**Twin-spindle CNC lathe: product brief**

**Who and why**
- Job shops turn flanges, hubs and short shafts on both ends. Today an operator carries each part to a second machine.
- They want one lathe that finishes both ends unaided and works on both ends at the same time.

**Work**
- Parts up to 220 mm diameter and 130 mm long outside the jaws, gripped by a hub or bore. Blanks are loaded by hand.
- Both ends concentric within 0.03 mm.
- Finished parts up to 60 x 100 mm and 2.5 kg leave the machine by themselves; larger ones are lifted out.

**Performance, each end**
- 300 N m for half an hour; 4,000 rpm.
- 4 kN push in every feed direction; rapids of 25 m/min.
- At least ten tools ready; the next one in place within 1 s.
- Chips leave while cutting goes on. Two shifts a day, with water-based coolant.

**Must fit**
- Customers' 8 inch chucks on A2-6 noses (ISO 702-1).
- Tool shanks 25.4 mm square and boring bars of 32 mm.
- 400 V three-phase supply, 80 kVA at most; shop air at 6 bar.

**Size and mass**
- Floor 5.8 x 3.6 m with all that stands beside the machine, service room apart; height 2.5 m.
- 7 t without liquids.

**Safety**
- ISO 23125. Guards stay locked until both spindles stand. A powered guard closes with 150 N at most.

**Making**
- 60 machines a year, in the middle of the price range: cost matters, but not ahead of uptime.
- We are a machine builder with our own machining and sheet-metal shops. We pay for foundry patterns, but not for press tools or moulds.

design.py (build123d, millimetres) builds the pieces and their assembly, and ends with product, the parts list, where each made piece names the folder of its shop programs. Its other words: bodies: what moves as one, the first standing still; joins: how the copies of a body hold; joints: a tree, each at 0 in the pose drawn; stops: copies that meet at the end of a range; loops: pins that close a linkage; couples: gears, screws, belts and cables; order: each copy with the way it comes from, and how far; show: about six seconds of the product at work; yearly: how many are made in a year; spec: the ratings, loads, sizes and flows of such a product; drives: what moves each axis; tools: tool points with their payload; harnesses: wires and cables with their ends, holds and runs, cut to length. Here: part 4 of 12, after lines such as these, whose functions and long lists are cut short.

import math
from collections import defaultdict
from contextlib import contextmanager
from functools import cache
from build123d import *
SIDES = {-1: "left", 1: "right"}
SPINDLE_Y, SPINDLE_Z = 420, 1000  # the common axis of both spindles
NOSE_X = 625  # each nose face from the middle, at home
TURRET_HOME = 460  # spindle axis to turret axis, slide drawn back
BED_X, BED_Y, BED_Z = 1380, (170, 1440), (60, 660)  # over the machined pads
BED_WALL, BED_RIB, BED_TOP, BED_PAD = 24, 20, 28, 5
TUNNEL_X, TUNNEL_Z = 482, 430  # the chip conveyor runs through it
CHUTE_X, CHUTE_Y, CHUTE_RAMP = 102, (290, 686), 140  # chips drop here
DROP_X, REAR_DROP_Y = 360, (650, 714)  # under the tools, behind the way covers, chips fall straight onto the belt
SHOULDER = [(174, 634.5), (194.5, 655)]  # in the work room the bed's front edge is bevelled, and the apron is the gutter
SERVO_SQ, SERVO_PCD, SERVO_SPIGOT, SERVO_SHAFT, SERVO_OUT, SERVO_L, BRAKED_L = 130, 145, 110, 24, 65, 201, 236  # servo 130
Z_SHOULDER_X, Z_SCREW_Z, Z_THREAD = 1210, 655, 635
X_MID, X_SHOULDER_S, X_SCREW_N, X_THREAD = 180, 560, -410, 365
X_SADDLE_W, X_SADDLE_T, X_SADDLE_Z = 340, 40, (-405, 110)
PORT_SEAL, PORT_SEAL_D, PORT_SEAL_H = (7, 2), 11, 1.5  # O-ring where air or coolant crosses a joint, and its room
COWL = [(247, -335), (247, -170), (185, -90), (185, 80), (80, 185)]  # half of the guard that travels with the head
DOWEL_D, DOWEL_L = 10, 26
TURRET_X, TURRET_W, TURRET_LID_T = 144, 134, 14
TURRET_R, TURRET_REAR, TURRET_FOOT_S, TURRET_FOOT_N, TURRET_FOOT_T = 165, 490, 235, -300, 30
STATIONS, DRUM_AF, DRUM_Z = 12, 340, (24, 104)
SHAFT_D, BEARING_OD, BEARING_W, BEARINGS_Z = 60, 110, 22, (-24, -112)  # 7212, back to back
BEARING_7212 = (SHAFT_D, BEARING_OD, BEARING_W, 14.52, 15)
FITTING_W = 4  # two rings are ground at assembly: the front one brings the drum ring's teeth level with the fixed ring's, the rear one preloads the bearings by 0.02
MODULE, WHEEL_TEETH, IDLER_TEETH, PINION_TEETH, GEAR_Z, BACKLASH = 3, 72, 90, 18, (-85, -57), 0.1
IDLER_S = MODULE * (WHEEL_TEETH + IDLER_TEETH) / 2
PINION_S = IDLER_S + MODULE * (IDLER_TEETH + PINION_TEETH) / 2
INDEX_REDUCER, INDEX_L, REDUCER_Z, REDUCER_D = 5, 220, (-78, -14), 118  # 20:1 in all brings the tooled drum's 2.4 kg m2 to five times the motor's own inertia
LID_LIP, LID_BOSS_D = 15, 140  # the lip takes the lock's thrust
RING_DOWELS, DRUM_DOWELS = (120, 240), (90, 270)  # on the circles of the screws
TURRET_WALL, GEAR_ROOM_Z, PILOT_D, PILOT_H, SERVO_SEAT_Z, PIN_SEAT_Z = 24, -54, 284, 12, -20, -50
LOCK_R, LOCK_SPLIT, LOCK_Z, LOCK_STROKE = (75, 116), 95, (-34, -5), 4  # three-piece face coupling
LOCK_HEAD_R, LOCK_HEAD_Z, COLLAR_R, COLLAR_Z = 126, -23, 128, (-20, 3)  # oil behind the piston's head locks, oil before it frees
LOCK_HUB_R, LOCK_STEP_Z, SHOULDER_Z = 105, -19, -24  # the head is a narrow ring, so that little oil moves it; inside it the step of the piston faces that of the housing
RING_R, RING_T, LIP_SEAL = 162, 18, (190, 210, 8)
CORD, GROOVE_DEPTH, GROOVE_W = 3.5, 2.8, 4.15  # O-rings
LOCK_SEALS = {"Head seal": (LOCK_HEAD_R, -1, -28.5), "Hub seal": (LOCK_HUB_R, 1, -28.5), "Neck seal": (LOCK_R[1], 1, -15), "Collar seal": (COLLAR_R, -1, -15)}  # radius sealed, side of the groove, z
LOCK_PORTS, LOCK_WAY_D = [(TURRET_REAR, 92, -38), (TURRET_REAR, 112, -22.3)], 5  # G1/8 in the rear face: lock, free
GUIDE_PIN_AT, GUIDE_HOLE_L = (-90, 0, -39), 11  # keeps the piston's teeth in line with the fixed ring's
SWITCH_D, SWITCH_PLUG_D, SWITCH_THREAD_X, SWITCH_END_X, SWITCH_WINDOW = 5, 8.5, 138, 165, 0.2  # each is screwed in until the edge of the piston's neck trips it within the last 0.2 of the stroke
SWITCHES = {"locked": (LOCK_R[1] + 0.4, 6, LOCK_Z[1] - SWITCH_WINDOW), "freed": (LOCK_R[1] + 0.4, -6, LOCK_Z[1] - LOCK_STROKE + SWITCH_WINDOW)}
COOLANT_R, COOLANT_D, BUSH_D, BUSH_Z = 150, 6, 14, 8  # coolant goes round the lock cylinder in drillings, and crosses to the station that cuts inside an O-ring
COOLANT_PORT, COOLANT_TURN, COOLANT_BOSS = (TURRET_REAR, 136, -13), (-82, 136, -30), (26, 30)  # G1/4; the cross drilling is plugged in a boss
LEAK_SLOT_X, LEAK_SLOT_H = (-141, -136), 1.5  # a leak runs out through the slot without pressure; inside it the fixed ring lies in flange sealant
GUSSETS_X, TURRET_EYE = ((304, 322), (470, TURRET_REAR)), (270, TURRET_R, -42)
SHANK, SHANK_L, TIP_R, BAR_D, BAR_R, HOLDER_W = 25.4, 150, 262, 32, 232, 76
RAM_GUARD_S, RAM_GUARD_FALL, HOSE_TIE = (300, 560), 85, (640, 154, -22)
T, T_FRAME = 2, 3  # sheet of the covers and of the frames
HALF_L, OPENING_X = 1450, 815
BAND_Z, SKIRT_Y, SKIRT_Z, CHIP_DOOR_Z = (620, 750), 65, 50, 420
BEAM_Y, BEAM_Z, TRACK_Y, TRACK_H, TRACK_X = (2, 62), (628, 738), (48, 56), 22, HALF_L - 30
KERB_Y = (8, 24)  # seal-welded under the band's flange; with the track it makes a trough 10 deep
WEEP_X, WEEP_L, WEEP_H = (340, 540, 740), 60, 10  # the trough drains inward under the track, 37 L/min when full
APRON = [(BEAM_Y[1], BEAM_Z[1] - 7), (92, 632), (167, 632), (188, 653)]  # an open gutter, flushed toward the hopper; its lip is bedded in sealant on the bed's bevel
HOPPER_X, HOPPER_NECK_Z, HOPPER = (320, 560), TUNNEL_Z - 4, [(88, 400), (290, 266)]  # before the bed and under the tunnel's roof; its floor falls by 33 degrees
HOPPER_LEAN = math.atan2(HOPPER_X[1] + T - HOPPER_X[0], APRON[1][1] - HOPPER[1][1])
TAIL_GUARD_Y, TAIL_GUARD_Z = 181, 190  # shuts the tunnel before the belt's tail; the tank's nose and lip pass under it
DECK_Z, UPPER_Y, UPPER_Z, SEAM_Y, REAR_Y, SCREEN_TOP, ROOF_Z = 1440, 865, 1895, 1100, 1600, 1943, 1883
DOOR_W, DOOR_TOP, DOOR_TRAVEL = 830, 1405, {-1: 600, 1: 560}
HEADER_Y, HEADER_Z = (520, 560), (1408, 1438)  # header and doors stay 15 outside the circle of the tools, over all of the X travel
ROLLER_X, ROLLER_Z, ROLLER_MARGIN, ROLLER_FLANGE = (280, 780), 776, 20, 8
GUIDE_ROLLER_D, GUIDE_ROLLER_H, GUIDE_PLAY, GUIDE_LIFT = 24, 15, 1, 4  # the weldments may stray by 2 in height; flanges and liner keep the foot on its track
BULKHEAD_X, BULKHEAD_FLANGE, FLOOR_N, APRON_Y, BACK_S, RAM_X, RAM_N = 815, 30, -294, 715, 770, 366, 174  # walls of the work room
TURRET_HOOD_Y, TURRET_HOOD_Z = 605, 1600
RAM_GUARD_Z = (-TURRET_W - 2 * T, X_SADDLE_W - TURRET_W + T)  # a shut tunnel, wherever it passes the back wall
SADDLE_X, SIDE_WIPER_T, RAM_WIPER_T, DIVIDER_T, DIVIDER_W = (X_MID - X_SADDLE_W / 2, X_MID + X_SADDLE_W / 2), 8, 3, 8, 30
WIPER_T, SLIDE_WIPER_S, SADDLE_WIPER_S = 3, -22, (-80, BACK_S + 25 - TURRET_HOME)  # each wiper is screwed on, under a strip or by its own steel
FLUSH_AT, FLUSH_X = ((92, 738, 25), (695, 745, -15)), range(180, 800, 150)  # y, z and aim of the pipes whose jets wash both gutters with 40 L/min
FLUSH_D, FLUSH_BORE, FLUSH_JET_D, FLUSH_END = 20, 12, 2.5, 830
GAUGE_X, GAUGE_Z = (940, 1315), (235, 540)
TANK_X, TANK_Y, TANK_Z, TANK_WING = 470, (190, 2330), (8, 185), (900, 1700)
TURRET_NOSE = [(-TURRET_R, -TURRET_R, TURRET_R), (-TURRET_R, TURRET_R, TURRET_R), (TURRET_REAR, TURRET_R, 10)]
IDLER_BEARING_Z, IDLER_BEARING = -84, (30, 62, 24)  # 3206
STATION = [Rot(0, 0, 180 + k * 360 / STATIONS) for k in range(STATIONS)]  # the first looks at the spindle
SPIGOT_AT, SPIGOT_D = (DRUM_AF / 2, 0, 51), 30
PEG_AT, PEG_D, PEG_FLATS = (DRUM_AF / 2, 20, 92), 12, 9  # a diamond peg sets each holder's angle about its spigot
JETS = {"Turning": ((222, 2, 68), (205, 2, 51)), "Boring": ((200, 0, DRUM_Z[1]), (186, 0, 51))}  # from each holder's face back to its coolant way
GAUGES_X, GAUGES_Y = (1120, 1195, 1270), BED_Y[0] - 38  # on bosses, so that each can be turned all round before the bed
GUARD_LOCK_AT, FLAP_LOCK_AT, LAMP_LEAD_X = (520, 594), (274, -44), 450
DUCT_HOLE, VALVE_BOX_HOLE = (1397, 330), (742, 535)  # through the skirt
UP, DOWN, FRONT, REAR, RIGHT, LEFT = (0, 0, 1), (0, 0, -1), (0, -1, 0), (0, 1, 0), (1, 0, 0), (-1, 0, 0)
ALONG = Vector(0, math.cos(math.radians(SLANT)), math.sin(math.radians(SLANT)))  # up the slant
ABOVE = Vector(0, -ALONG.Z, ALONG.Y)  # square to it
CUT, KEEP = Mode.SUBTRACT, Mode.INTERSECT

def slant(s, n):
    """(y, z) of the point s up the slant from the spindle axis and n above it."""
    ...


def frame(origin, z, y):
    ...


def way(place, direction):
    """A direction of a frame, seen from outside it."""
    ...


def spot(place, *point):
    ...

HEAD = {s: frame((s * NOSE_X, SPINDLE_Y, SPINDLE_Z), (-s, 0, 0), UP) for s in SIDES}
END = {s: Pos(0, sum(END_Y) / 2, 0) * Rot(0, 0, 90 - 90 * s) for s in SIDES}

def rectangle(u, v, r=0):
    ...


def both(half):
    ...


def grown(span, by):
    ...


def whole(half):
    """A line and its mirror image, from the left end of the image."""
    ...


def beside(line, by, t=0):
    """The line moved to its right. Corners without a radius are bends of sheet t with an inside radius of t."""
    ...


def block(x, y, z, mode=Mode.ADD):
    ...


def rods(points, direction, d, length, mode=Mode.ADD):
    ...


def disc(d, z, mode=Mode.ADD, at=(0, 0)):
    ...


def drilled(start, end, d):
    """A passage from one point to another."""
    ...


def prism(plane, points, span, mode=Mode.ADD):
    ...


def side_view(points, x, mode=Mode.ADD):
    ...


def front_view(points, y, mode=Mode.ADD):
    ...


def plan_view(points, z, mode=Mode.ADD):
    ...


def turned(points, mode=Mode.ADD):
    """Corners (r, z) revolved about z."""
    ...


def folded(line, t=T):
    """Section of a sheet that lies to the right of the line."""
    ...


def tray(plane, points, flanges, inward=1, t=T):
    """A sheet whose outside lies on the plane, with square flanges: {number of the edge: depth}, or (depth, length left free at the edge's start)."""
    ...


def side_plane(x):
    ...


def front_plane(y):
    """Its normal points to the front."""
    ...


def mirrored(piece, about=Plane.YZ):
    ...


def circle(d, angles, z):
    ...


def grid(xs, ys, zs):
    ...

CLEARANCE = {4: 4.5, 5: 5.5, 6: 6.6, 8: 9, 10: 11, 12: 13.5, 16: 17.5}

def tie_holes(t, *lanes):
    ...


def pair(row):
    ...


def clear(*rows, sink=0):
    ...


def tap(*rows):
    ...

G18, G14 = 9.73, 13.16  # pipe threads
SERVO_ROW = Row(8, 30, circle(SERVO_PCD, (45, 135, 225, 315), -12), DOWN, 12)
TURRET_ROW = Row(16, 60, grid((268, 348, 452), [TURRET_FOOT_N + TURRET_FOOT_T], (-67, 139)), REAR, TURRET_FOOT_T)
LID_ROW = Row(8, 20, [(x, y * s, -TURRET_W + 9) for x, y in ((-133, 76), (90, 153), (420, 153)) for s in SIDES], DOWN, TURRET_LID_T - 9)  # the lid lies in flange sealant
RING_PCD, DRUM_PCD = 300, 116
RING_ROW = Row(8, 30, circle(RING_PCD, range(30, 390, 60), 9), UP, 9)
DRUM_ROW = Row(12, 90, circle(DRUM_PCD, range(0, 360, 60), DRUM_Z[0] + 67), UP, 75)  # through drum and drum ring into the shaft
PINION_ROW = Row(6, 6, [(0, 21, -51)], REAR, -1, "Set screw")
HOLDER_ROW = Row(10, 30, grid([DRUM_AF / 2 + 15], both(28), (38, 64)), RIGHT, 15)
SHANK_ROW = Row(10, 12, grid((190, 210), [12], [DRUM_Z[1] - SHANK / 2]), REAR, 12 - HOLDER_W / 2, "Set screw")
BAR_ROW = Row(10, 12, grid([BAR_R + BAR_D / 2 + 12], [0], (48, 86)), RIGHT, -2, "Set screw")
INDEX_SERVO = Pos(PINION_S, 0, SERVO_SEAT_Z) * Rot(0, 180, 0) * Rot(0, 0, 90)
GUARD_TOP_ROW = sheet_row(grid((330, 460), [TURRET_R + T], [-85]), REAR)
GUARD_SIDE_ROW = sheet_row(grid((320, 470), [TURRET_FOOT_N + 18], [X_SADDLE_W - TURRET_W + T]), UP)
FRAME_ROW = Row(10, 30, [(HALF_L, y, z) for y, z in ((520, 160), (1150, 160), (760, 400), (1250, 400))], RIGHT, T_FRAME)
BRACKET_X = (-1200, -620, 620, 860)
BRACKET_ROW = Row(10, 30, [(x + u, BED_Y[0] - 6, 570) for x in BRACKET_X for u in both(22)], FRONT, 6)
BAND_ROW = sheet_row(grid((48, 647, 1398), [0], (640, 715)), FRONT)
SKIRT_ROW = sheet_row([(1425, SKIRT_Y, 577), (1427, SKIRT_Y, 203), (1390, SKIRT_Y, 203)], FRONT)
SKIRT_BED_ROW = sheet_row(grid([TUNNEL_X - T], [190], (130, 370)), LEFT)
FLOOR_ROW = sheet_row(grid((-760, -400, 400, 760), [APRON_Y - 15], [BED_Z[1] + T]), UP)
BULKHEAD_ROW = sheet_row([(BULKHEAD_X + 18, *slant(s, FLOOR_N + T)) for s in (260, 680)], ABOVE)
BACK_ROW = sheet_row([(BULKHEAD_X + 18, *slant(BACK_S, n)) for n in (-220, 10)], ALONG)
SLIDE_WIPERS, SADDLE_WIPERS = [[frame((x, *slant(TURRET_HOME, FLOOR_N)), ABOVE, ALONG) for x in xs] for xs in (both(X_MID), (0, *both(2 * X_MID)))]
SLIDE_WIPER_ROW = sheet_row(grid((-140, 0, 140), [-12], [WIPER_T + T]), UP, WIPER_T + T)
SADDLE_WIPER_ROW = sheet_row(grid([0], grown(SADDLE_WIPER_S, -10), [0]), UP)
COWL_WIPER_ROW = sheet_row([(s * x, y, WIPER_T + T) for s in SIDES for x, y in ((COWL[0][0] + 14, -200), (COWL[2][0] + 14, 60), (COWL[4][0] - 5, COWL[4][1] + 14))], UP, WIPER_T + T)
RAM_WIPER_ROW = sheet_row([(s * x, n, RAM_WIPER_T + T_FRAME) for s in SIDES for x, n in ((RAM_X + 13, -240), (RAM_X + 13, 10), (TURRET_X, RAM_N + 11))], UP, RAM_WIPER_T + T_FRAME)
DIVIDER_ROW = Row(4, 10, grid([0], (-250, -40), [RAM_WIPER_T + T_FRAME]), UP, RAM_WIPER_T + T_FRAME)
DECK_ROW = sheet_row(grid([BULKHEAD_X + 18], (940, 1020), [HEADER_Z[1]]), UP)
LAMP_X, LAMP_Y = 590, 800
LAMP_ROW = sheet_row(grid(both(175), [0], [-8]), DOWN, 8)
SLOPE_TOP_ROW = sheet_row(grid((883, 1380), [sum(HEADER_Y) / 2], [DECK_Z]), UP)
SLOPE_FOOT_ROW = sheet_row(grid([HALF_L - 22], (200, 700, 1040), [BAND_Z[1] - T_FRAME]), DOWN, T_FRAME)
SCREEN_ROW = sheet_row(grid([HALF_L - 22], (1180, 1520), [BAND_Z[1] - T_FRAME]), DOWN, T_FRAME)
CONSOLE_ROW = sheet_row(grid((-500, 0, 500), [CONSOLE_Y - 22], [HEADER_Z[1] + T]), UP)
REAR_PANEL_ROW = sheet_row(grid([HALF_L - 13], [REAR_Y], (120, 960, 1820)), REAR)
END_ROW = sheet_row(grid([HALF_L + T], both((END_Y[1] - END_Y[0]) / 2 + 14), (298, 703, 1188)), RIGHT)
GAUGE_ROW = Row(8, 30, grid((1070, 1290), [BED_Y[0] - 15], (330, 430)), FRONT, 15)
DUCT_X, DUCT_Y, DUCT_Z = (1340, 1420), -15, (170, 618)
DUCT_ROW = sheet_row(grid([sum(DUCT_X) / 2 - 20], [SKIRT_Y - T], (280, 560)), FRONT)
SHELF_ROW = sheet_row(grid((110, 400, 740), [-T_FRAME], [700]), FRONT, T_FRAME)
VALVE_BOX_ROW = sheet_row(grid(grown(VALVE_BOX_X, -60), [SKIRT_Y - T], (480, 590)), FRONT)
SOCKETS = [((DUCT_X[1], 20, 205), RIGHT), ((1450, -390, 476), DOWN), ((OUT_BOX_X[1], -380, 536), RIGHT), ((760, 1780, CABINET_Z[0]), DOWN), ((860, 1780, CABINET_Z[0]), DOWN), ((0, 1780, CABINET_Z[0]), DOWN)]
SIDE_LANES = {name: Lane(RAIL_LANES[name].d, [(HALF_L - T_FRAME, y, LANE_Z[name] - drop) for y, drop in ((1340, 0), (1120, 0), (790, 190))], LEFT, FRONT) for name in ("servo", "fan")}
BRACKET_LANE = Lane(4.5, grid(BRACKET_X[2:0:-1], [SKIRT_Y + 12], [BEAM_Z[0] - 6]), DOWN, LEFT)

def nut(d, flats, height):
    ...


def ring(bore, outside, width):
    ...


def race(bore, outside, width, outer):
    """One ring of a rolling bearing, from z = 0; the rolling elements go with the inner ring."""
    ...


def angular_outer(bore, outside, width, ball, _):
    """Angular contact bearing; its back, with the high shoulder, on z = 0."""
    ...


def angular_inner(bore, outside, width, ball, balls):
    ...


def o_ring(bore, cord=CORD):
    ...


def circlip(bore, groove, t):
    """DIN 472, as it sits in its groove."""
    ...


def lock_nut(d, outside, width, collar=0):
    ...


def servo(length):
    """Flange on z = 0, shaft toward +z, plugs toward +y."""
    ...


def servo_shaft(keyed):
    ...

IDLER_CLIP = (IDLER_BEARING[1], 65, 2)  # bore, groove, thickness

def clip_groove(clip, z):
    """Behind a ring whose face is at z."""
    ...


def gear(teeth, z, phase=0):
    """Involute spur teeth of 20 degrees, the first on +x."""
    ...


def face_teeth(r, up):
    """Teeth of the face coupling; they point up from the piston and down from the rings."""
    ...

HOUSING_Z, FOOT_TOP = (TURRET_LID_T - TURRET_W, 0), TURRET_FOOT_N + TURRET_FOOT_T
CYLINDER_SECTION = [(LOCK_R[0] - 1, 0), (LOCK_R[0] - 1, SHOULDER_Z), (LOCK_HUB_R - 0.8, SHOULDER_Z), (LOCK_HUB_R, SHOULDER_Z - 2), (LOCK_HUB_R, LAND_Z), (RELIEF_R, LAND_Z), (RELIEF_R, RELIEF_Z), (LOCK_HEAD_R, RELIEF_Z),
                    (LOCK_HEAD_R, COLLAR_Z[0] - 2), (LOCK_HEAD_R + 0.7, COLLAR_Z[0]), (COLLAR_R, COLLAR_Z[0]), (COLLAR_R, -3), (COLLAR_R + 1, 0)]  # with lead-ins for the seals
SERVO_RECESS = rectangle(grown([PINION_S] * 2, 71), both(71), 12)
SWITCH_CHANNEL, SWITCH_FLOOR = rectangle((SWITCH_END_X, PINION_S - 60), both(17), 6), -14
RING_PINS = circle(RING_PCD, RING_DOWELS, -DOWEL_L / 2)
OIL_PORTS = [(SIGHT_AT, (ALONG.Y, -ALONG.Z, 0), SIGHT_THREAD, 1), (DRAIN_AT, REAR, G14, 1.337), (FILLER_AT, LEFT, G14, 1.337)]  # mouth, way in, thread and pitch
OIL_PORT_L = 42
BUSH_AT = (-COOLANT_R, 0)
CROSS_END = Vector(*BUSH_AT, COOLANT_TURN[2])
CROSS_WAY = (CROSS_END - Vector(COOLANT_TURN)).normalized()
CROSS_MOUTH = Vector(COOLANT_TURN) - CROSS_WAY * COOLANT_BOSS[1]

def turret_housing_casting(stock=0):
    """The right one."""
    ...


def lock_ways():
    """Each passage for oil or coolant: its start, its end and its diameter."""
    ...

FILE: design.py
def turret_housing(s):
    with BuildPart() as housing:
        add(turret_housing_casting())
        disc(BEARING_OD, (BEARINGS_Z[0], 0), CUT)
        turned(CYLINDER_SECTION, CUT)
        rods([GUIDE_PIN_AT], UP, DOWEL_D, DOWEL_L, CUT)
        for start, end, d in lock_ways():
            drilled(start, end, d)
        rods(LOCK_PORTS, LEFT, G18, 10, CUT)
        rods([COOLANT_PORT], LEFT, G14, 13, CUT)
        rods([CROSS_MOUTH], CROSS_WAY, G14, 13, CUT)
        disc(COOLANT_D, (CROSS_END.Z - COOLANT_D, 0), CUT, BUSH_AT)
        plan_view(SERVO_RECESS, (SERVO_SEAT_Z, 0), CUT)
        disc(SERVO_SPIGOT, (SERVO_SEAT_Z - 7, SERVO_SEAT_Z), CUT, (PINION_S, 0))
        plan_view(SWITCH_CHANNEL, (SWITCH_FLOOR, 0), CUT)
        disc(50, (GEAR_ROOM_Z, PIN_SEAT_Z), CUT, (IDLER_S, 0))
        disc(IDLER_BEARING[0], (PIN_SEAT_Z, PIN_SEAT_Z + 30), CUT, (IDLER_S, 0))
        rods([TURRET_EYE], FRONT, 16, 27, CUT)
        rods(RING_PINS, UP, DOWEL_D, DOWEL_L, CUT)
        for at, inward, d, _ in OIL_PORTS:
            rods([at], inward, d, OIL_PORT_L, CUT)
        clear(TURRET_ROW)
        tap(LID_ROW, RING_ROW, SERVO_ROW.at(INDEX_SERVO), GUARD_TOP_ROW, GUARD_SIDE_ROW)
        if s < 0:
            mirror(about=Plane.XZ, mode=Mode.REPLACE)
        for at in SWITCHES.values():  # alike on both hands, so that one collar serves
            drilled(at, (SWITCH_THREAD_X, *at[1:]), SWITCH_D)
            drilled((SWITCH_THREAD_X, *at[1:]), (TURRET_REAR, *at[1:]), SWITCH_PLUG_D)
    return housing.part


def make_left_turret_housing():
    return turret_housing(-1)


def make_right_turret_housing():
    return turret_housing(1)


LID_Z, LID_SEAT_Z = (-TURRET_W, HOUSING_Z[0]), BEARINGS_Z[1] + BEARING_W
LID_OUTLINE = [*TURRET_NOSE, (TURRET_REAR, -TURRET_R, 10)]


def turret_lid_casting(stock=0):
    outside, face = LID_Z
    with BuildPart() as lid:
        plan_view(LID_OUTLINE, (outside, face + stock))
        disc(PILOT_D - 0.04 + 2 * stock, (face, face + PILOT_H - 2))
        disc(LID_BOSS_D, (face, LID_SEAT_Z + LID_LIP + stock))
        disc(56, (face, IDLER_BEARING_Z - 8), at=(IDLER_S, 0))
        disc(37 + 2 * stock, (face, IDLER_BEARING_Z + stock), at=(IDLER_S, 0))
        disc(BEARING_OD - 12, (outside, LID_SEAT_Z + LID_LIP + stock), CUT)
    return lid.part


def make_turret_lid():
    with BuildPart() as lid:
        add(turret_lid_casting())
        disc(BEARING_OD, (LID_Z[0], LID_SEAT_Z), CUT)
        disc(IDLER_BEARING[0], (IDLER_BEARING_Z - 30, IDLER_BEARING_Z), CUT, (IDLER_S, 0))
        clear(LID_ROW, sink=9)
    return lid.part


def make_end_cap():
    with BuildPart() as cap:
        turned([(0, 0), (BEARING_OD / 2 + 0.02, 0), (BEARING_OD / 2 + 0.02, 12), (BEARING_OD / 2 - 2.5, 12), (BEARING_OD / 2 - 2.5, 2.5), (0, 2.5)])
    return cap.part


TURRET_THREAD_Z, KEY_Z, WEB_Z = (BEARINGS_Z[1] - 18, BEARINGS_Z[1] - 3), (-85, -35), 16


def make_turret_shaft():
    r, shoulder, (end, relief), top = SHAFT_D / 2, BEARINGS_Z[0] + BEARING_W + FITTING_W, TURRET_THREAD_Z, DRUM_Z[0] + 15
    with BuildPart() as shaft:
        turned([(0, end), (r - 1.5, end), (r, end + 1.5), (r, relief), (r - 1.5, relief), (r - 1.5, relief + 4), (r - 0.005, relief + 4), (r - 0.005, BEARINGS_Z[0] - 1), (r + 0.005, BEARINGS_Z[0]), (r + 0.005, shoulder),
                (73, shoulder), (74, shoulder + 1), (74, WEB_Z - 1), (73, WEB_Z), (r - 0.01, WEB_Z), (r - 0.01, top - 1.5), (r - 1.5, top), (0, top)])
        side_view(rectangle(both(9), KEY_Z, 9), (r - 7, r), CUT)  # keyed shaft 60
        rods(DRUM_ROW.points, DOWN, DRUM_ROW.d, DRUM_ROW.length, CUT)
    return shaft.part


def make_fitting_ring():
    return ring(SHAFT_D + 0.2, 76, FITTING_W)


def make_turret_key():
    with BuildPart() as key:
        side_view(rectangle(both(9), KEY_Z, 9), (SHAFT_D / 2 - 7, SHAFT_D / 2 + 4))
    return key.part


def make_turret_bearing_outer():
    return angular_outer(SHAFT_D, BEARING_OD + 0.02, *BEARING_7212[2:])


def make_turret_bearing_inner():
    return angular_inner(*BEARING_7212)


def make_turret_lock_nut():
    return lock_nut(SHAFT_D, 80, 16)


WHEEL_HUB_Z, IDLER_HUB_Z, PINION_Z = (LID_SEAT_Z + FITTING_W, BEARINGS_Z[0]), (IDLER_BEARING_Z - 5, GEAR_Z[1]), (GEAR_Z[0], GEAR_Z[1] + 12)
IDLER_HOLES = circle(160, range(0, 360, 60), GEAR_Z[0])
WHEEL_RECESS = (40, LID_BOSS_D / 2 + 3), (GEAR_Z[0], LID_SEAT_Z + LID_LIP + 2)  # takes the lid's boss


def make_index_wheel():
    with BuildPart() as wheel:
        gear(WHEEL_TEETH, GEAR_Z)
        turned(rectangle(*WHEEL_RECESS), CUT)
        disc(2 * WHEEL_RECESS[0][0], WHEEL_HUB_Z)
        disc(SHAFT_D, WHEEL_HUB_Z, CUT)
        block((0, SHAFT_D / 2 + 4.4), both(9.02), WHEEL_HUB_Z, CUT)
    return wheel.part


def make_idler():
    with BuildPart() as idler:
        gear(IDLER_TEETH, GEAR_Z, 0.5)
        disc(84, IDLER_HUB_Z)
        disc(IDLER_BEARING[1], (IDLER_HUB_Z[0], IDLER_BEARING_Z + IDLER_BEARING[2]), CUT)
        disc(54, GEAR_Z, CUT)
        clip_groove(IDLER_CLIP, IDLER_BEARING_Z)
        rods(IDLER_HOLES, UP, 50, 30, CUT)
    return idler.part


def make_idler_circlip():
    return circlip(*IDLER_CLIP)


def make_idler_pin():
    r, collar, end, top = IDLER_BEARING[0] / 2, IDLER_BEARING_Z + IDLER_BEARING[2], IDLER_BEARING_Z - 28, PIN_SEAT_Z + 28
    with BuildPart() as pin:
        turned([(0, end), (r - 1, end), (r - 0.01, end + 2), (r - 0.01, collar), (19, collar), (19, PIN_SEAT_Z), (r + 0.02, PIN_SEAT_Z), (r + 0.02, top - 2), (r - 0.5, top), (0, top)])
    return pin.part


def make_idler_bearing_outer():
    return race(*IDLER_BEARING, True)


def make_idler_bearing_inner():
    return race(*IDLER_BEARING, False)


def make_pinion():
    with BuildPart() as pinion:
        gear(PINION_TEETH, GEAR_Z)
        disc(44, PINION_Z)
        disc(SERVO_SHAFT, PINION_Z, CUT)
        block(both(4.02), (0, SERVO_SHAFT / 2 + 3.3), PINION_Z, CUT)  # keyed hub 24
        tap(PINION_ROW)
    return pinion.part


def make_index_servo():
    with BuildPart() as case:
        add(servo(INDEX_L))
        turned(rectangle((REDUCER_D / 2, SERVO_SQ), REDUCER_Z), CUT)
    return case.part


def make_screw_plug():
    with BuildPart() as plug:
        add(nut(8, 19, 7))
        disc(G14, (-10, 7))
    return plug.part


def make_index_servo_shaft():
    return servo_shaft(True)


def grooves(*seals):
    for r, side, z in [LOCK_SEALS[name] for name in seals]:
        turned(rectangle((r, r + side * GROOVE_DEPTH), (z - GROOVE_W / 2, z + GROOVE_W / 2)), CUT)


def seal_bore(name):
    r, side, _ = LOCK_SEALS[name]
    return round(2 * r + side * GROOVE_DEPTH - CORD)


def make_head_seal():
    return o_ring(seal_bore("Head seal"))


def make_hub_seal():
    return o_ring(seal_bore("Hub seal"))


def make_neck_seal():
    return o_ring(seal_bore("Neck seal"))


def make_collar_seal():
    return o_ring(seal_bore("Collar seal"))


PISTON_TEETH_R, FIXED_TEETH_R, DRUM_TEETH_R = grown(LOCK_R, -2), (LOCK_SPLIT + 0.5, LOCK_R[1] - 2), (LOCK_R[0] + 2, LOCK_SPLIT - 0.02)
PISTON_R = (LOCK_HUB_R + 0.03, LOCK_R[1] - 0.03, LOCK_HEAD_R - 0.08)  # hub and neck guide it
COLLAR_GROOVE = (LOCK_R[1] - 0.5, COLLAR_R + 0.2)
DRUM_PINS = circle(DRUM_PCD, DRUM_DOWELS, WEB_Z)


def make_lock_piston():
    (hub, neck), head, (back, face) = PISTON_R[:2], PISTON_R[2], LOCK_Z
    with BuildPart() as piston:
        turned([(hub + 0.5, back), (head - 0.5, back), (head, back + 0.5), (head, LOCK_HEAD_Z), (neck, LOCK_HEAD_Z), (neck, face - 1.5), (neck - 0.5, face), (LOCK_R[0], face), (LOCK_R[0], LOCK_STEP_Z),
                (hub, LOCK_STEP_Z), (hub, back + 0.5)])
        grooves("Head seal", "Hub seal")
        face_teeth(PISTON_TEETH_R, True)
        disc(DOWEL_D + 0.2, (LOCK_STEP_Z, LOCK_STEP_Z + GUIDE_HOLE_L), CUT, GUIDE_PIN_AT[:2])
    return piston.part


def make_lock_collar():
    """Shuts the cylinder; the fixed ring holds it in."""
    outside = COLLAR_R - 0.11
    with BuildPart() as collar:
        turned([(LOCK_R[1] + 0.5, COLLAR_Z[0]), (outside - 0.5, COLLAR_Z[0]), (outside, COLLAR_Z[0] + 0.5), (outside, COLLAR_Z[1] - 0.5), (outside - 0.5, COLLAR_Z[1]), (LOCK_R[1], COLLAR_Z[1]), (LOCK_R[1], COLLAR_Z[0] + 0.5)])
        grooves("Neck seal", "Collar seal")
        rods([(0, *at[1:]) for at in SWITCHES.values()], RIGHT, SWITCH_D + 0.2, COLLAR_R, CUT)
    return collar.part


def make_lock_switch():
    with BuildPart() as switch:
        disc(SWITCH_D, (0, 28))
        disc(SWITCH_PLUG_D - 1, (28, SWITCH_END_X - SWITCHES["locked"][0] + 4))
    return switch.part


def make_fixed_ring():
    bore, seal, floor = FIXED_TEETH_R[0], LIP_SEAL[1] / 2, RING_T - LIP_SEAL[2]
    with BuildPart() as fixed:
        turned([(bore, 0), (RING_R - 0.5, 0), (RING_R, 0.5), (RING_R, RING_T - 1), (RING_R - 1, RING_T), (seal + 0.5, RING_T), (seal, RING_T - 1), (seal, floor), (bore, floor)])
        turned(rectangle(COLLAR_GROOVE, (0, COLLAR_Z[1])), CUT)
        block(LEAK_SLOT_X, both(RING_R), (0, LEAK_SLOT_H), CUT)
        disc(PORT_SEAL_D, (0, PORT_SEAL_H), CUT, BUSH_AT)
        face_teeth(FIXED_TEETH_R, False)
        disc(COOLANT_D, (0, RING_T), CUT, BUSH_AT)
        disc(BUSH_D, (BUSH_Z, RING_T), CUT, BUSH_AT)
        rods(RING_PINS, UP, DOWEL_D, DOWEL_L + RING_T, CUT)
        clear(RING_ROW, sink=9)
    return fixed.part


def make_coolant_bush():
    """The coolant's pressure holds it against the drum."""
    r, top = BUSH_D / 2 - 0.03, DRUM_Z[0] - BUSH_Z
    with BuildPart() as bush:
        turned([(COOLANT_D / 2, 0), (r - 1, 0), (r, 1), (r, top - 1), (r - 1, top), (COOLANT_D / 2, top)])
    return bush.part


def make_lip_seal():
    shaft, seat, width = LIP_SEAL[0] / 2, LIP_SEAL[1] / 2 + 0.02, LIP_SEAL[2]
    with BuildPart() as seal:
        turned([(seat, 0), (seat, width), (shaft + 2, width), (shaft, 2.5), (shaft + 1.5, 1), (shaft + 4, 1), (shaft + 4, width - 2), (seat - 2, width - 2), (seat - 2, 0)])
    return seal.part


def make_drum_ring():
    inside, outside = DRUM_TEETH_R
    with BuildPart() as turning:
        turned([(inside, 0), (outside, 0), (outside, DRUM_Z[0] - 0.5), (outside - 0.5, DRUM_Z[0]), (SHAFT_D / 2, DRUM_Z[0]), (SHAFT_D / 2, WEB_Z + 1), (SHAFT_D / 2 + 1, WEB_Z), (inside, WEB_Z)])
        face_teeth(DRUM_TEETH_R, False)
        rods(DRUM_PINS, UP, DOWEL_D, DOWEL_L, CUT)
        clear(DRUM_ROW)
    return turning.part


DRUM_CORNERS = [p[:2] for p in circle(DRUM_AF / math.cos(math.pi / STATIONS), [360 / STATIONS * (k + 0.5) for k in range(STATIONS)], 0)]
DRUM_RECESS_D, DRUM_RECESS_Z = 220, DRUM_ROW.points[0].Z
SLOT_Y, SLOT_Z = (-SHANK, 0.6), (DRUM_Z[1] - SHANK, DRUM_Z[1])
SHANK_WAYS = [[(*spot(at, x, y, 0)[:2], r) for x, y, r in rectangle((DRUM_RECESS_D / 2 - 20, DRUM_AF / 2 + 20), grown(SLOT_Y, 0.5), 10)] for at in STATION]  # a whole shank runs on through the drum's rim


def make_drum():
    with BuildPart() as drum:
        plan_view(DRUM_CORNERS, DRUM_Z)
        disc(DRUM_RECESS_D, (DRUM_RECESS_Z, DRUM_Z[1]), CUT)
        disc(SHAFT_D, DRUM_Z, CUT)
        clear(DRUM_ROW)
        rods(DRUM_PINS, UP, DOWEL_D, DOWEL_L + 2, CUT)
        for at, shank_way in zip(STATION, SHANK_WAYS):
            plan_view(shank_way, grown(SLOT_Z, 0.6), CUT)
            rods([spot(at, *SPIGOT_AT)], way(at, LEFT), SPIGOT_D, 10, CUT)
            rods([spot(at, *PEG_AT)], way(at, LEFT), PEG_D, 10, CUT)
            drilled(spot(at, *SPIGOT_AT), spot(at, COOLANT_R - 4, 0, SPIGOT_AT[2]), COOLANT_D)
            drilled(spot(at, COOLANT_R, 0, DRUM_Z[0]), spot(at, COOLANT_R, 0, SPIGOT_AT[2]), COOLANT_D - 1)
        tap(*[HOLDER_ROW.at(at) for at in STATION])
    return drum.part


TURNING_END, TOOL_SLOT = JETS["Turning"][0][0], rectangle((160, 240), SLOT_Y)
BORING_OUTLINE = [(DRUM_AF / 2, -HOLDER_W / 2), (BAR_R + 12, -HOLDER_W / 2), (TIP_R, -18), (TIP_R, 18), (BAR_R + 12, HOLDER_W / 2), (DRUM_AF / 2, HOLDER_W / 2)]
JET_D = 4


def peg():
    """Its flats face the spigot and away from it."""
    with BuildPart() as pin:
        with BuildSketch(Plane(PEG_AT, x_dir=Vector(SPIGOT_AT) - Vector(PEG_AT), z_dir=LEFT)):
            Circle(PEG_D / 2 - 0.005)
            Rectangle(PEG_FLATS, PEG_D, mode=KEEP)
        extrude(amount=8)
    return pin.part


def spigot_and_jet(work):
    mouth, root = [Vector(p) for p in JETS[work]]
    rods([SPIGOT_AT], LEFT, SPIGOT_D - 0.02, 8)
    add(peg())
    drilled(Vector(SPIGOT_AT) + Vector(LEFT) * 8, (root.X + 3, *SPIGOT_AT[1:]), COOLANT_D + 2)
    drilled(mouth + (mouth - root).normalized() * 3, root, JET_D)


def make_turning_holder():
    with BuildPart() as holder:
        block((DRUM_AF / 2, TURNING_END), both(HOLDER_W / 2), DRUM_Z)
        spigot_and_jet("Turning")
        plan_view(TOOL_SLOT, SLOT_Z, CUT)
        clear(HOLDER_ROW, sink=40)
        rods(SHANK_ROW.at(Pos(0, -SHANK_ROW.grip, 0)).points, FRONT, SHANK_ROW.d, HOLDER_W / 2, CUT)
    return holder.part


def make_boring_holder():
    with BuildPart() as holder:
        plan_view(BORING_OUTLINE, DRUM_Z)
        spigot_and_jet("Boring")
        disc(BAR_D, DRUM_Z, CUT, (BAR_R, 0))
        clear(HOLDER_ROW, sink=80)
        rods(BAR_ROW.at(Pos(2, 0, 0)).points, LEFT, BAR_ROW.d, 20, CUT)
    return holder.part


def make_turning_tool():
    z, tail = SLOT_Z, TIP_R - SHANK_L
    with BuildPart() as tool:
        front_view([(tail, z[0]), (TIP_R - 12, z[0]), (TIP_R - 2, z[1] + 5), (TIP_R - 24, z[1] + 4), (TIP_R - 32, z[1]), (tail, z[1])], (-SHANK, 0))
        front_view([(TIP_R, z[1] + 6.6), (TIP_R - 12.8, z[1] + 5.5), (TIP_R - 14, z[1] - 7.3), (TIP_R - 1.1, z[1] - 6.2)], (-4.8, 0))  # CNMG 12
    return tool.part


def make_boring_bar():
    tip = DRUM_Z[1] + 95
    with BuildPart() as bar:
        disc(BAR_D - 0.02, (DRUM_Z[0] + 2, tip - 2), at=(BAR_R, 0))
        block((BAR_R - BAR_D, BAR_R + BAR_D), (0, BAR_D), (tip - 28, tip), CUT)
        front_view([(BAR_R - 22, tip), (BAR_R - 9.2, tip - 1.1), (BAR_R - 8, tip - 14), (BAR_R - 20.9, tip - 12.8)], (-4.8, 0))  # CNMG 12
    return bar.part


def make_right_ram_guard():
    """Beside the housing its roof falls outward; that ridge is bent last, so that the deep legs clear the brake's ram."""
    with BuildPart() as guard:
        inner, outer = RAM_GUARD_Z
        side_view(folded([(FLOOR_N + 1, outer), (TURRET_R + T - RAM_GUARD_FALL, outer), (TURRET_R + T, 0), (TURRET_R + T, inner), (FLOOR_N + 1, inner)]), RAM_GUARD_S)
        front_view(rectangle((RAM_GUARD_S[1], HOSE_TIE[0] + 15), grown([HOSE_TIE[2]] * 2, 8)), (TURRET_R, TURRET_R + T))  # the hoses are tied to this tongue
        clear(GUARD_TOP_ROW, GUARD_SIDE_ROW)
    return guard.part


def make_left_ram_guard():
    return mirrored(make_right_ram_guard(), Plane.XZ)


def make_ram_guard_front():
    foot, (inner, outer) = TURRET_FOOT_N + TURRET_FOOT_T + 1, (1, X_SADDLE_W - TURRET_W)
    fall = RAM_GUARD_FALL / RAM_GUARD_Z[1]
    ridge = TURRET_R + T - T * math.hypot(1, fall)
    with BuildPart() as plate:
        side_view([(foot, inner), (ridge - fall * inner, inner), (ridge - fall * outer, outer, T), (foot, outer)], both(T / 2))
    return plate.part


# ================================================================ enclosure: frames
def make_right_side_frame():
    with BuildPart() as side:
        tray(side_plane(HALF_L), rectangle((SKIRT_Y + T, REAR_Y - T), (40, BAND_Z[1])), {1: 40, 2: 40, 3: 75}, -1, T_FRAME)
        for y in ((135, 330), (1280, 1460)):  # at the levelling screws
            side_view(rectangle(y, (90, 215), 8), (HALF_L - T_FRAME, HALF_L), CUT)
        side_view(rectangle((SPINDLE_Y - 95, SPINDLE_Y + 95), (Z_SCREW_Z - 110, Z_SCREW_Z + 75), 10), (HALF_L - T_FRAME, HALF_L), CUT)
        side_view(rectangle((450, 680), (405, 480), 10), (HALF_L - T_FRAME, HALF_L), CUT)  # for the servo's cables
        rods([(DUCT_HOLE[0], SKIRT_Y + T, DUCT_HOLE[1])], REAR, 24, T_FRAME, CUT)
        clear(FRAME_ROW, SLOPE_FOOT_ROW, SCREEN_ROW)
        tie_holes(T_FRAME, *SIDE_LANES.values())
        tap(SKIRT_ROW, REAR_PANEL_ROW, END_ROW.at(END[1]))
    return side.part


def make_left_side_frame():
    with BuildPart() as side:
        add(mirrored(make_right_side_frame()))
        side_view(rectangle((1370, 1545), (280, 390), 40), (-HALF_L, T_FRAME - HALF_L), CUT)  # the mains cable passes at a slant
    return side.part


def make_door_beam():
    with BuildPart() as beam:
        side_view(rectangle(BEAM_Y, BEAM_Z, 6), both(HALF_L - T_FRAME))
        side_view(rectangle(grown(BEAM_Y, -3), grown(BEAM_Z, -3), 3), both(HALF_L), CUT)
        tap(*pair(BAND_ROW), SHELF_ROW)
    return beam.part


def make_beam_bracket():
    with BuildPart() as bracket:
        side_view(folded([(BEAM_Y[0] + 10, BEAM_Z[0]), (BED_Y[0], BEAM_Z[0]), (BED_Y[0], 545)], 6), both(40))
        clear(BRACKET_ROW.at(Pos(-BRACKET_X[0], 0, 0)))
        tie_holes(6, BRACKET_LANE.at(Pos(-BRACKET_X[2], 0, 0)))
    return bracket.part


def make_door_track():
    with BuildPart() as track:
        block(both(TRACK_X), TRACK_Y, (BEAM_Z[1], BEAM_Z[1] + TRACK_H))
        with Locations(*[(s * x, sum(TRACK_Y) / 2, BEAM_Z[1]) for s in SIDES for x in WEEP_X]):
            Box(WEEP_L, TRACK_H, 2 * WEEP_H, mode=CUT)
    return track.part


def make_door_kerb():
    """Each door shuts with its roller pad on one of the two teeth."""
    end, stop, z = TRACK_X - KERB_Y[1] + KERB_Y[0], ROLLER_X[0] - ROLLER_MARGIN, (BEAM_Z[1], BAND_Z[1] - T)
    with BuildPart() as kerb:
        plan_view(whole([(TRACK_X, KERB_Y[0]), (TRACK_X, TRACK_Y[0]), (end, TRACK_Y[0]), (end, KERB_Y[1], 5)]), z)
        for s in SIDES:
            block((s * (stop - 30), s * stop), (KERB_Y[1], TRACK_Y[0] - 4), z)
    return kerb.part


APRON_FALL = (Vector(*APRON[1]) - Vector(*APRON[0])).normalized()
APRON_LINE = [(APRON[0][0] - T * APRON_FALL.Y, APRON[0][1]), *APRON[1:]]


def on_apron(z, under=0):
    """(y, z) on the apron's front slope, or so far under it."""
    (y0, z0, _), (y1, z1, _) = beside(APRON_LINE[:2], under)
    return y0 + (y1 - y0) * (z - z0) / (z1 - z0), z


def make_front_apron():
    """Closes the work room's floor between the door beam and the bed; it is open over the hopper."""
    with BuildPart() as apron:
        side_view(folded([APRON_LINE[0], on_apron(APRON[1][1] + 10)]), both(BULKHEAD_X))
        for s in SIDES:
            side_view(folded(APRON_LINE), (s * HOPPER_X[1], s * BULKHEAD_X))
    return apron.part


def hopper_edge(z):
    """x just outside the cheek."""
    return HOPPER_X[0] + (z - HOPPER[1][1]) * math.tan(HOPPER_LEAN) + 2 * T


def make_chip_hopper():
    (y0, z0), (y1, z1) = on_apron(APRON[1][1] + 30, T), on_apron(APRON[1][1], T)
    (_, knee), (_, lip), fall = *HOPPER, Vector(0, *HOPPER[1]) - Vector(0, *HOPPER[0])
    floor, wide = Plane((0, *HOPPER[0]), x_dir=RIGHT, z_dir=Vector(RIGHT).cross(fall)), hopper_edge(z1)
    with BuildPart() as hopper:
        side_view(folded([(y0, z0), (HOPPER[0][0], z0 + (z1 - z0) * (HOPPER[0][0] - y0) / (y1 - y0)), *HOPPER]), both(wide))
        for s in SIDES:
            front_view([(s * x, z) for x, z in ((hopper_edge(knee), 0), (hopper_edge(knee), knee + T), (wide, z1), (wide, 0))], (0, TANK_Y[1]), CUT)
            prism(floor, [(s * x, v) for x, v in ((hopper_edge(knee), T), (hopper_edge(lip), fall.length), (wide, fall.length), (wide, T))], both(2 * T), CUT)
    return hopper.part


def make_hopper_cheek():
    """Upright; it is leaned outward about its foot."""
    (front, knee), (rear, lip), bed, top = *HOPPER, SHOULDER[0][0], APRON[1][1] - T - 0.6
    corners = [(front, top), (front, knee + 0.6, 2 * T), (rear, lip + 0.6), (rear, HOPPER_NECK_Z), (bed, HOPPER_NECK_Z, T), (bed, top)]
    with BuildPart() as cheek:
        side_view([(y, (z - lip) / math.cos(HOPPER_LEAN), *r) for y, z, *r in corners], both(T / 2))
    return cheek.part


def make_tail_guard():
    (y0, z0, _), (y1, z1, _) = beside(HOPPER, T)
    notch, top, side = z0 + (z1 - z0) * (TAIL_GUARD_Y + T - y0) / (y1 - y0), HOPPER_NECK_Z, TUNNEL_X - 6
    with BuildPart() as guard:
        front_view(whole([(side, TAIL_GUARD_Z), (side, top, 28), (hopper_edge(top) + T, top), (hopper_edge(notch) + 2 * T, notch)]), (TAIL_GUARD_Y, TAIL_GUARD_Y + T))
    return guard.part

def band(*rows):
    with BuildPart() as cover:
        tray(front_plane(0), rectangle((1.5, HALF_L), BAND_Z), {1: SKIRT_Y, 2: KERB_Y[1]}, -1)
        clear(*rows)
    return cover.part


def make_right_band():
    return band(BAND_ROW, SHELF_ROW.at(Pos(0, T_FRAME, 0)))


def make_left_band():
    return mirrored(band(BAND_ROW))


def make_front_skirt():
    x, gap = HALF_L, TUNNEL_X
    points = [(-x, SKIRT_Z), (-gap, SKIRT_Z), (-gap, CHIP_DOOR_Z), (gap, CHIP_DOOR_Z), (gap, SKIRT_Z), (x, SKIRT_Z), (x, BAND_Z[0]), (-x, BAND_Z[0])]
    with BuildPart() as skirt:
        front_view([(math.copysign(gap + T, u) if abs(u) == gap else u, v) for u, v in points], (SKIRT_Y, SKIRT_Y + T))
        for s in SIDES:  # cheeks of the chip opening, folded back onto the bed
            plan_view([(s * u, v, *r) for u, v, *r in folded([(gap + T, SKIRT_Y), (gap - T, SKIRT_Y), (gap - T, 205)])], (BED_Z[0] + 5, CHIP_DOOR_Z - 34))
        side_view(folded([(SKIRT_Y - 10, CHIP_DOOR_Z - 30), (SKIRT_Y, CHIP_DOOR_Z - 6), (SKIRT_Y, CHIP_DOOR_Z)]), both(gap - 6))
        block(both(14), (0, SKIRT_Y + T), (CHIP_DOOR_Z - 35, CHIP_DOOR_Z), CUT)
        side_view([(SKIRT_Y - 16, CHIP_DOOR_Z - 11), (SKIRT_Y + 8, CHIP_DOOR_Z - 21), (SKIRT_Y + 8, CHIP_DOOR_Z), (SKIRT_Y - 16, CHIP_DOOR_Z)], both(42), CUT)
        front_view(rectangle(GAUGE_X, GAUGE_Z, 8), (SKIRT_Y, SKIRT_Y + T), CUT)
        for (u, z), d in ((DUCT_HOLE, 24), (VALVE_BOX_HOLE, 36)):
            rods([(u, SKIRT_Y, z)], REAR, d, T, CUT)
        clear(*pair(SKIRT_ROW), *pair(SKIRT_BED_ROW))
        tap(DUCT_ROW, VALVE_BOX_ROW)
    return skirt.part


def make_gauge_cheek():
    """Closes the gauges' recess on the right; a cable passes its notch."""
    front, back, low, high, notch = SKIRT_Y + T, BED_Y[0] - 1, SKIRT_Z + 60, GAUGE_Z[1] + 10, (DUCT_HOLE[1] - 60, DUCT_HOLE[1] + 20)
    points = [(front, low), (back, low), (back, notch[0]), (front + 25, notch[0], 20), (front + 25, notch[1], 20), (back - 3 * T, notch[1], 5), (back - 3 * T, high, 5), (front, high)]
    with BuildPart() as cheek:
        tray(side_plane(GAUGE_X[1] + T), points, {1: 90}, -1)
    return cheek.part


def make_rating_plate():
    with BuildPart() as plate:
        front_view(rectangle((1208, 1334), (90, 192), 4), (SKIRT_Y - 1, SKIRT_Y))
    return plate.part


def make_gauge_block():
    """Reducing valves of the two chucks and the turrets."""
    y = (BED_Y[0] - 30, BED_Y[0])
    with BuildPart() as manifold:
        block((1050, 1310), y, (310, 450))
        for x in GAUGES_X:
            block((x - 12, x + 12), (GAUGES_Y - 12, y[0]), (424, 450))
            rods([(x, y[0], 362)], FRONT, 34, 30)
            rods([(x, y[0] - 30, 362)], FRONT, 46, 14)
        rods([(x, GAUGES_Y, 450) for x in GAUGES_X], DOWN, 13.16, 14, CUT)  # G1/4 ports
        clear(GAUGE_ROW, sink=15)
    return manifold.part


def make_gauge():
    with BuildPart() as gauge:
        rods([(0, 0, -12)], UP, 13.16, 30)
        block(both(7), both(7), (1, 14))
        rods([(0, 12, 44)], FRONT, 66, 32)
        rods([(0, -20, 44)], REAR, 58, 2, CUT)
        block(both(1), (-19, -18), (38, 68))
    return gauge.part


def make_cable_duct():
    with BuildPart() as duct:
        plan_view(folded([(DUCT_X[1], SKIRT_Y - 6), (DUCT_X[1], DUCT_Y), (DUCT_X[0], DUCT_Y), (DUCT_X[0], SKIRT_Y), (DUCT_X[0] + 34, SKIRT_Y)]), DUCT_Z)
        clear(DUCT_ROW)
        rods([SOCKETS[0][0]], LEFT, 16.2, T, CUT)
        rods([(p.X, DUCT_Y, p.Z) for p in DUCT_ROW.points], REAR, 12, T, CUT)
    return duct.part


def make_duct_foot():
    with BuildPart() as foot:
        side_view(folded([(DUCT_Y, DUCT_Z[0]), (DUCT_Y, DUCT_Z[0] + 72), (SKIRT_Y - 10, DUCT_Z[0] + 72), (SKIRT_Y - 10, DUCT_Z[0])]), (DUCT_X[1], DUCT_X[1] + 72))
    return foot.part


# ---------------------------------------------------------------- walls of the work room
def on_floor(y, n=FLOOR_N):
    return y, slant(0, n)[1] + (y - slant(0, n)[0]) * ALONG.Z / ALONG.Y


def on_back(z, s=BACK_S):
    return slant(s, 0)[0] + (z - slant(s, 0)[1]) * ABOVE.Y / ABOVE.Z, z


def on_slant(s, n):
    return [slant(u, v) for u, v, _ in rectangle(s, n)]


def make_slide_floor():
    with BuildPart() as floor:
        side_view(folded([(APRON_Y - 27, BED_Z[1] + T), (APRON_Y, BED_Z[1] + T), on_floor(APRON_Y), slant(BACK_S + 25, FLOOR_N)]), both(BULKHEAD_X + BULKHEAD_FLANGE))
        for s in SIDES:
            side_view(on_slant((TURRET_HOME, BACK_S + 30), grown([FLOOR_N] * 2, 5)), [s * x for x in grown(SADDLE_X, 1)], CUT)
            block((s * (CHUTE_X + BED_RIB), s * DROP_X), (REAR_DROP_Y[0], APRON_Y + T), (BED_Z[1], BED_Z[1] + 2 * T + 1), CUT)
        clear(FLOOR_ROW, *[SADDLE_WIPER_ROW.at(at) for at in SADDLE_WIPERS])
        tap(*pair(BULKHEAD_ROW), *[SLIDE_WIPER_ROW.at(at) for at in SLIDE_WIPERS])
    return floor.part


def make_saddle_wiper():
    """Under the floor's edges, on the sides of the X saddles; the middle one serves both. Unscrewed from above, it is drawn out rearward."""
    with BuildPart() as wiper:
        block(both(SADDLE_X[0]), SADDLE_WIPER_S, (-T - SIDE_WIPER_T, -T))
        tap(SADDLE_WIPER_ROW)
    return wiper.part


def slide_divider_blank():
    """Stiffens the floor's strip between the turrets, and backs the middle of the ram wiper."""
    start, knee, top = TURRET_HOME - 2 * DIVIDER_W, (BACK_S - DIVIDER_W, FLOOR_N + DIVIDER_W), RAM_N - 1
    with BuildPart() as divider:
        side_view([slant(start, FLOOR_N), slant(BACK_S, FLOOR_N), slant(BACK_S, top), slant(knee[0], top), (*slant(*knee), DIVIDER_W), slant(TURRET_HOME, knee[1])], both(DIVIDER_T / 2))
    return divider.part


def make_slide_divider():
    with BuildPart() as divider:
        add(slide_divider_blank())
        tap(DIVIDER_ROW.at(BACK_WALL))
    return divider.part


def round_the_rams(gap, z):
    """Behind the back wall, round both ram guards; it is nicked for their screws' heads."""
    sides, screw = grown([TURRET_X + u for u in RAM_GUARD_Z], gap), TURRET_X + GUARD_TOP_ROW.points[0].Z
    with BuildPart() as arches:
        top = TURRET_R + T + gap
        opening = [(sides[0], FLOOR_N - 10), (sides[1], FLOOR_N - 10), (sides[1], top - RAM_GUARD_FALL, 2 * T), (TURRET_X, top), (sides[0], top, 2 * T)]
        plan_view(rectangle(both(RAM_X + 22), (FLOOR_N + 0.5, RAM_N + 20)), z)
        for s in SIDES:
            plan_view([(s * x, *more) for x, *more in opening], z, CUT)
            block(grown([s * screw] * 2, 5.5 + gap), (0, top + 3), z, CUT)
            block((s * X_MID, s * (sides[1] + 3)), grown([GUARD_SIDE_ROW.points[0].Y] * 2, 5.5 + gap), z, CUT)
        clear(RAM_WIPER_ROW, DIVIDER_ROW)
    return arches.part


def make_ram_wiper():
    return round_the_rams(0.1, (0, RAM_WIPER_T))


def make_ram_wiper_strip():
    return round_the_rams(1, (RAM_WIPER_T, RAM_WIPER_T + T_FRAME))


FLUSH_JETS = [(Vector(s * x, 0, 0), Vector(-s, 0, -1).normalized()) for s in SIDES for x in FLUSH_X]  # from the pipe's axis, toward the chute
FLUSH_PORTS, FLUSH_PORT_L = [((-BULKHEAD_X, 0, 0), RIGHT), ((FLUSH_END, 0, 0), LEFT)], 14  # G1/4 for the plug, which clamps the pipe at its aim, and for the hose


def make_flush_pipe():
    with BuildPart() as pipe:
        rods([(-BULKHEAD_X, 0, 0)], RIGHT, FLUSH_D, BULKHEAD_X + FLUSH_END)
        rods([(-BULKHEAD_X, 0, 0)], RIGHT, FLUSH_BORE, BULKHEAD_X + FLUSH_END, CUT)
        for at, out in FLUSH_JETS:
            rods([at], out, FLUSH_JET_D, FLUSH_D, CUT)
        for at, inward in FLUSH_PORTS:
            rods([at], inward, G14, FLUSH_PORT_L, CUT)
    return pipe.part


def bulkhead(pipe_hole):
    top, sill, gutter = HEADER_Z[1] - T, BED_Z[1] + 5, APRON[1][1] - T
    points = [(75, gutter), (75, 950), (15, 1008), (362, 1372), (622, 1372), (622, top), on_back(top, BACK_S - T), slant(BACK_S - T, FLOOR_N), on_floor(APRON_Y - 1), (APRON_Y - 1, sill),
              (BED_Y[0], sill, T), (BED_Y[0], gutter)]  # it closes the apron's end, and the bed's outer gutter spills in behind it
    with BuildPart() as wall:
        tray(side_plane(BULKHEAD_X), points, {5: BULKHEAD_FLANGE, 6: BULKHEAD_FLANGE, 7: BULKHEAD_FLANGE})
        side_view([(SPINDLE_Y + u, SPINDLE_Z + v) for u, v, _ in beside(whole([(COWL[0][0], -400), *COWL[1:]]), -5)], (BULKHEAD_X, BULKHEAD_X + T), CUT)
        rods([(BULKHEAD_X, y, z) for y, z, _ in FLUSH_AT], RIGHT, pipe_hole, T, CUT)
        clear(BULKHEAD_ROW)
        tap(BACK_ROW, DECK_ROW, COWL_WIPER_ROW.at(HEAD[1] * Pos(0, 0, NOSE_X - BULKHEAD_X)))
    return wall.part


def make_right_bulkhead():
    return bulkhead(FLUSH_D + 0.4)


def make_left_bulkhead():
    return mirrored(bulkhead(CLEARANCE[12]))


def make_header():
    with BuildPart() as header:
        side_view(rectangle(HEADER_Y, HEADER_Z, 4), both(HALF_L - 5))
        side_view(rectangle(grown(HEADER_Y, -2), grown(HEADER_Z, -2), 2), both(HALF_L), CUT)
        tap(*pair(SLOPE_TOP_ROW), CONSOLE_ROW)
    return header.part


def make_door_guide():
    """The guide rollers run between it and the header, and can't lift out."""
    y, z = HEADER_Y[0] - GUIDE_ROLLER_D - GUIDE_PLAY - T, DOOR_TOP + GUIDE_ROLLER_H + GUIDE_LIFT + T
    with BuildPart() as guide:
        side_view(folded([(y, DOOR_TOP + 3), (y, z), (HEADER_Y[0], z)]), both(HALF_L - 30))
    return guide.part


def make_splash_back():
    """Roof and back of the work room, open under the turret hood."""
    with BuildPart() as back:
        side_view(folded([(HEADER_Y[1] - 0.5, HEADER_Z[1]), on_back(HEADER_Z[1]), slant(BACK_S, FLOOR_N + 0.5)]), both(BULKHEAD_X + BULKHEAD_FLANGE))
        block(both(RAM_X + T), (TURRET_HOOD_Y, REAR_Y), (0, DECK_Z), CUT)
        for (x, y), d in ((GUARD_LOCK_AT, 16.2), ((LAMP_LEAD_X, LAMP_Y), 14)):
            rods(grid(both(x), [y], [HEADER_Z[1]]), DOWN, d, T, CUT)
        clear(*pair(BACK_ROW), *pair(DECK_ROW))
        tap(*pair(LAMP_ROW.at(Pos(LAMP_X, LAMP_Y, HEADER_Z[1] - T))), RAM_WIPER_ROW.at(BACK_WALL))
    return back.part


TURRET_HOOD = [(TURRET_HOOD_Y, HEADER_Z[1]), (TURRET_HOOD_Y + TURRET_HOOD_Z - HEADER_Z[1], TURRET_HOOD_Z), on_back(TURRET_HOOD_Z)]
BACK_WALL = frame((0, *slant(BACK_S, 0)), ALONG, ABOVE)
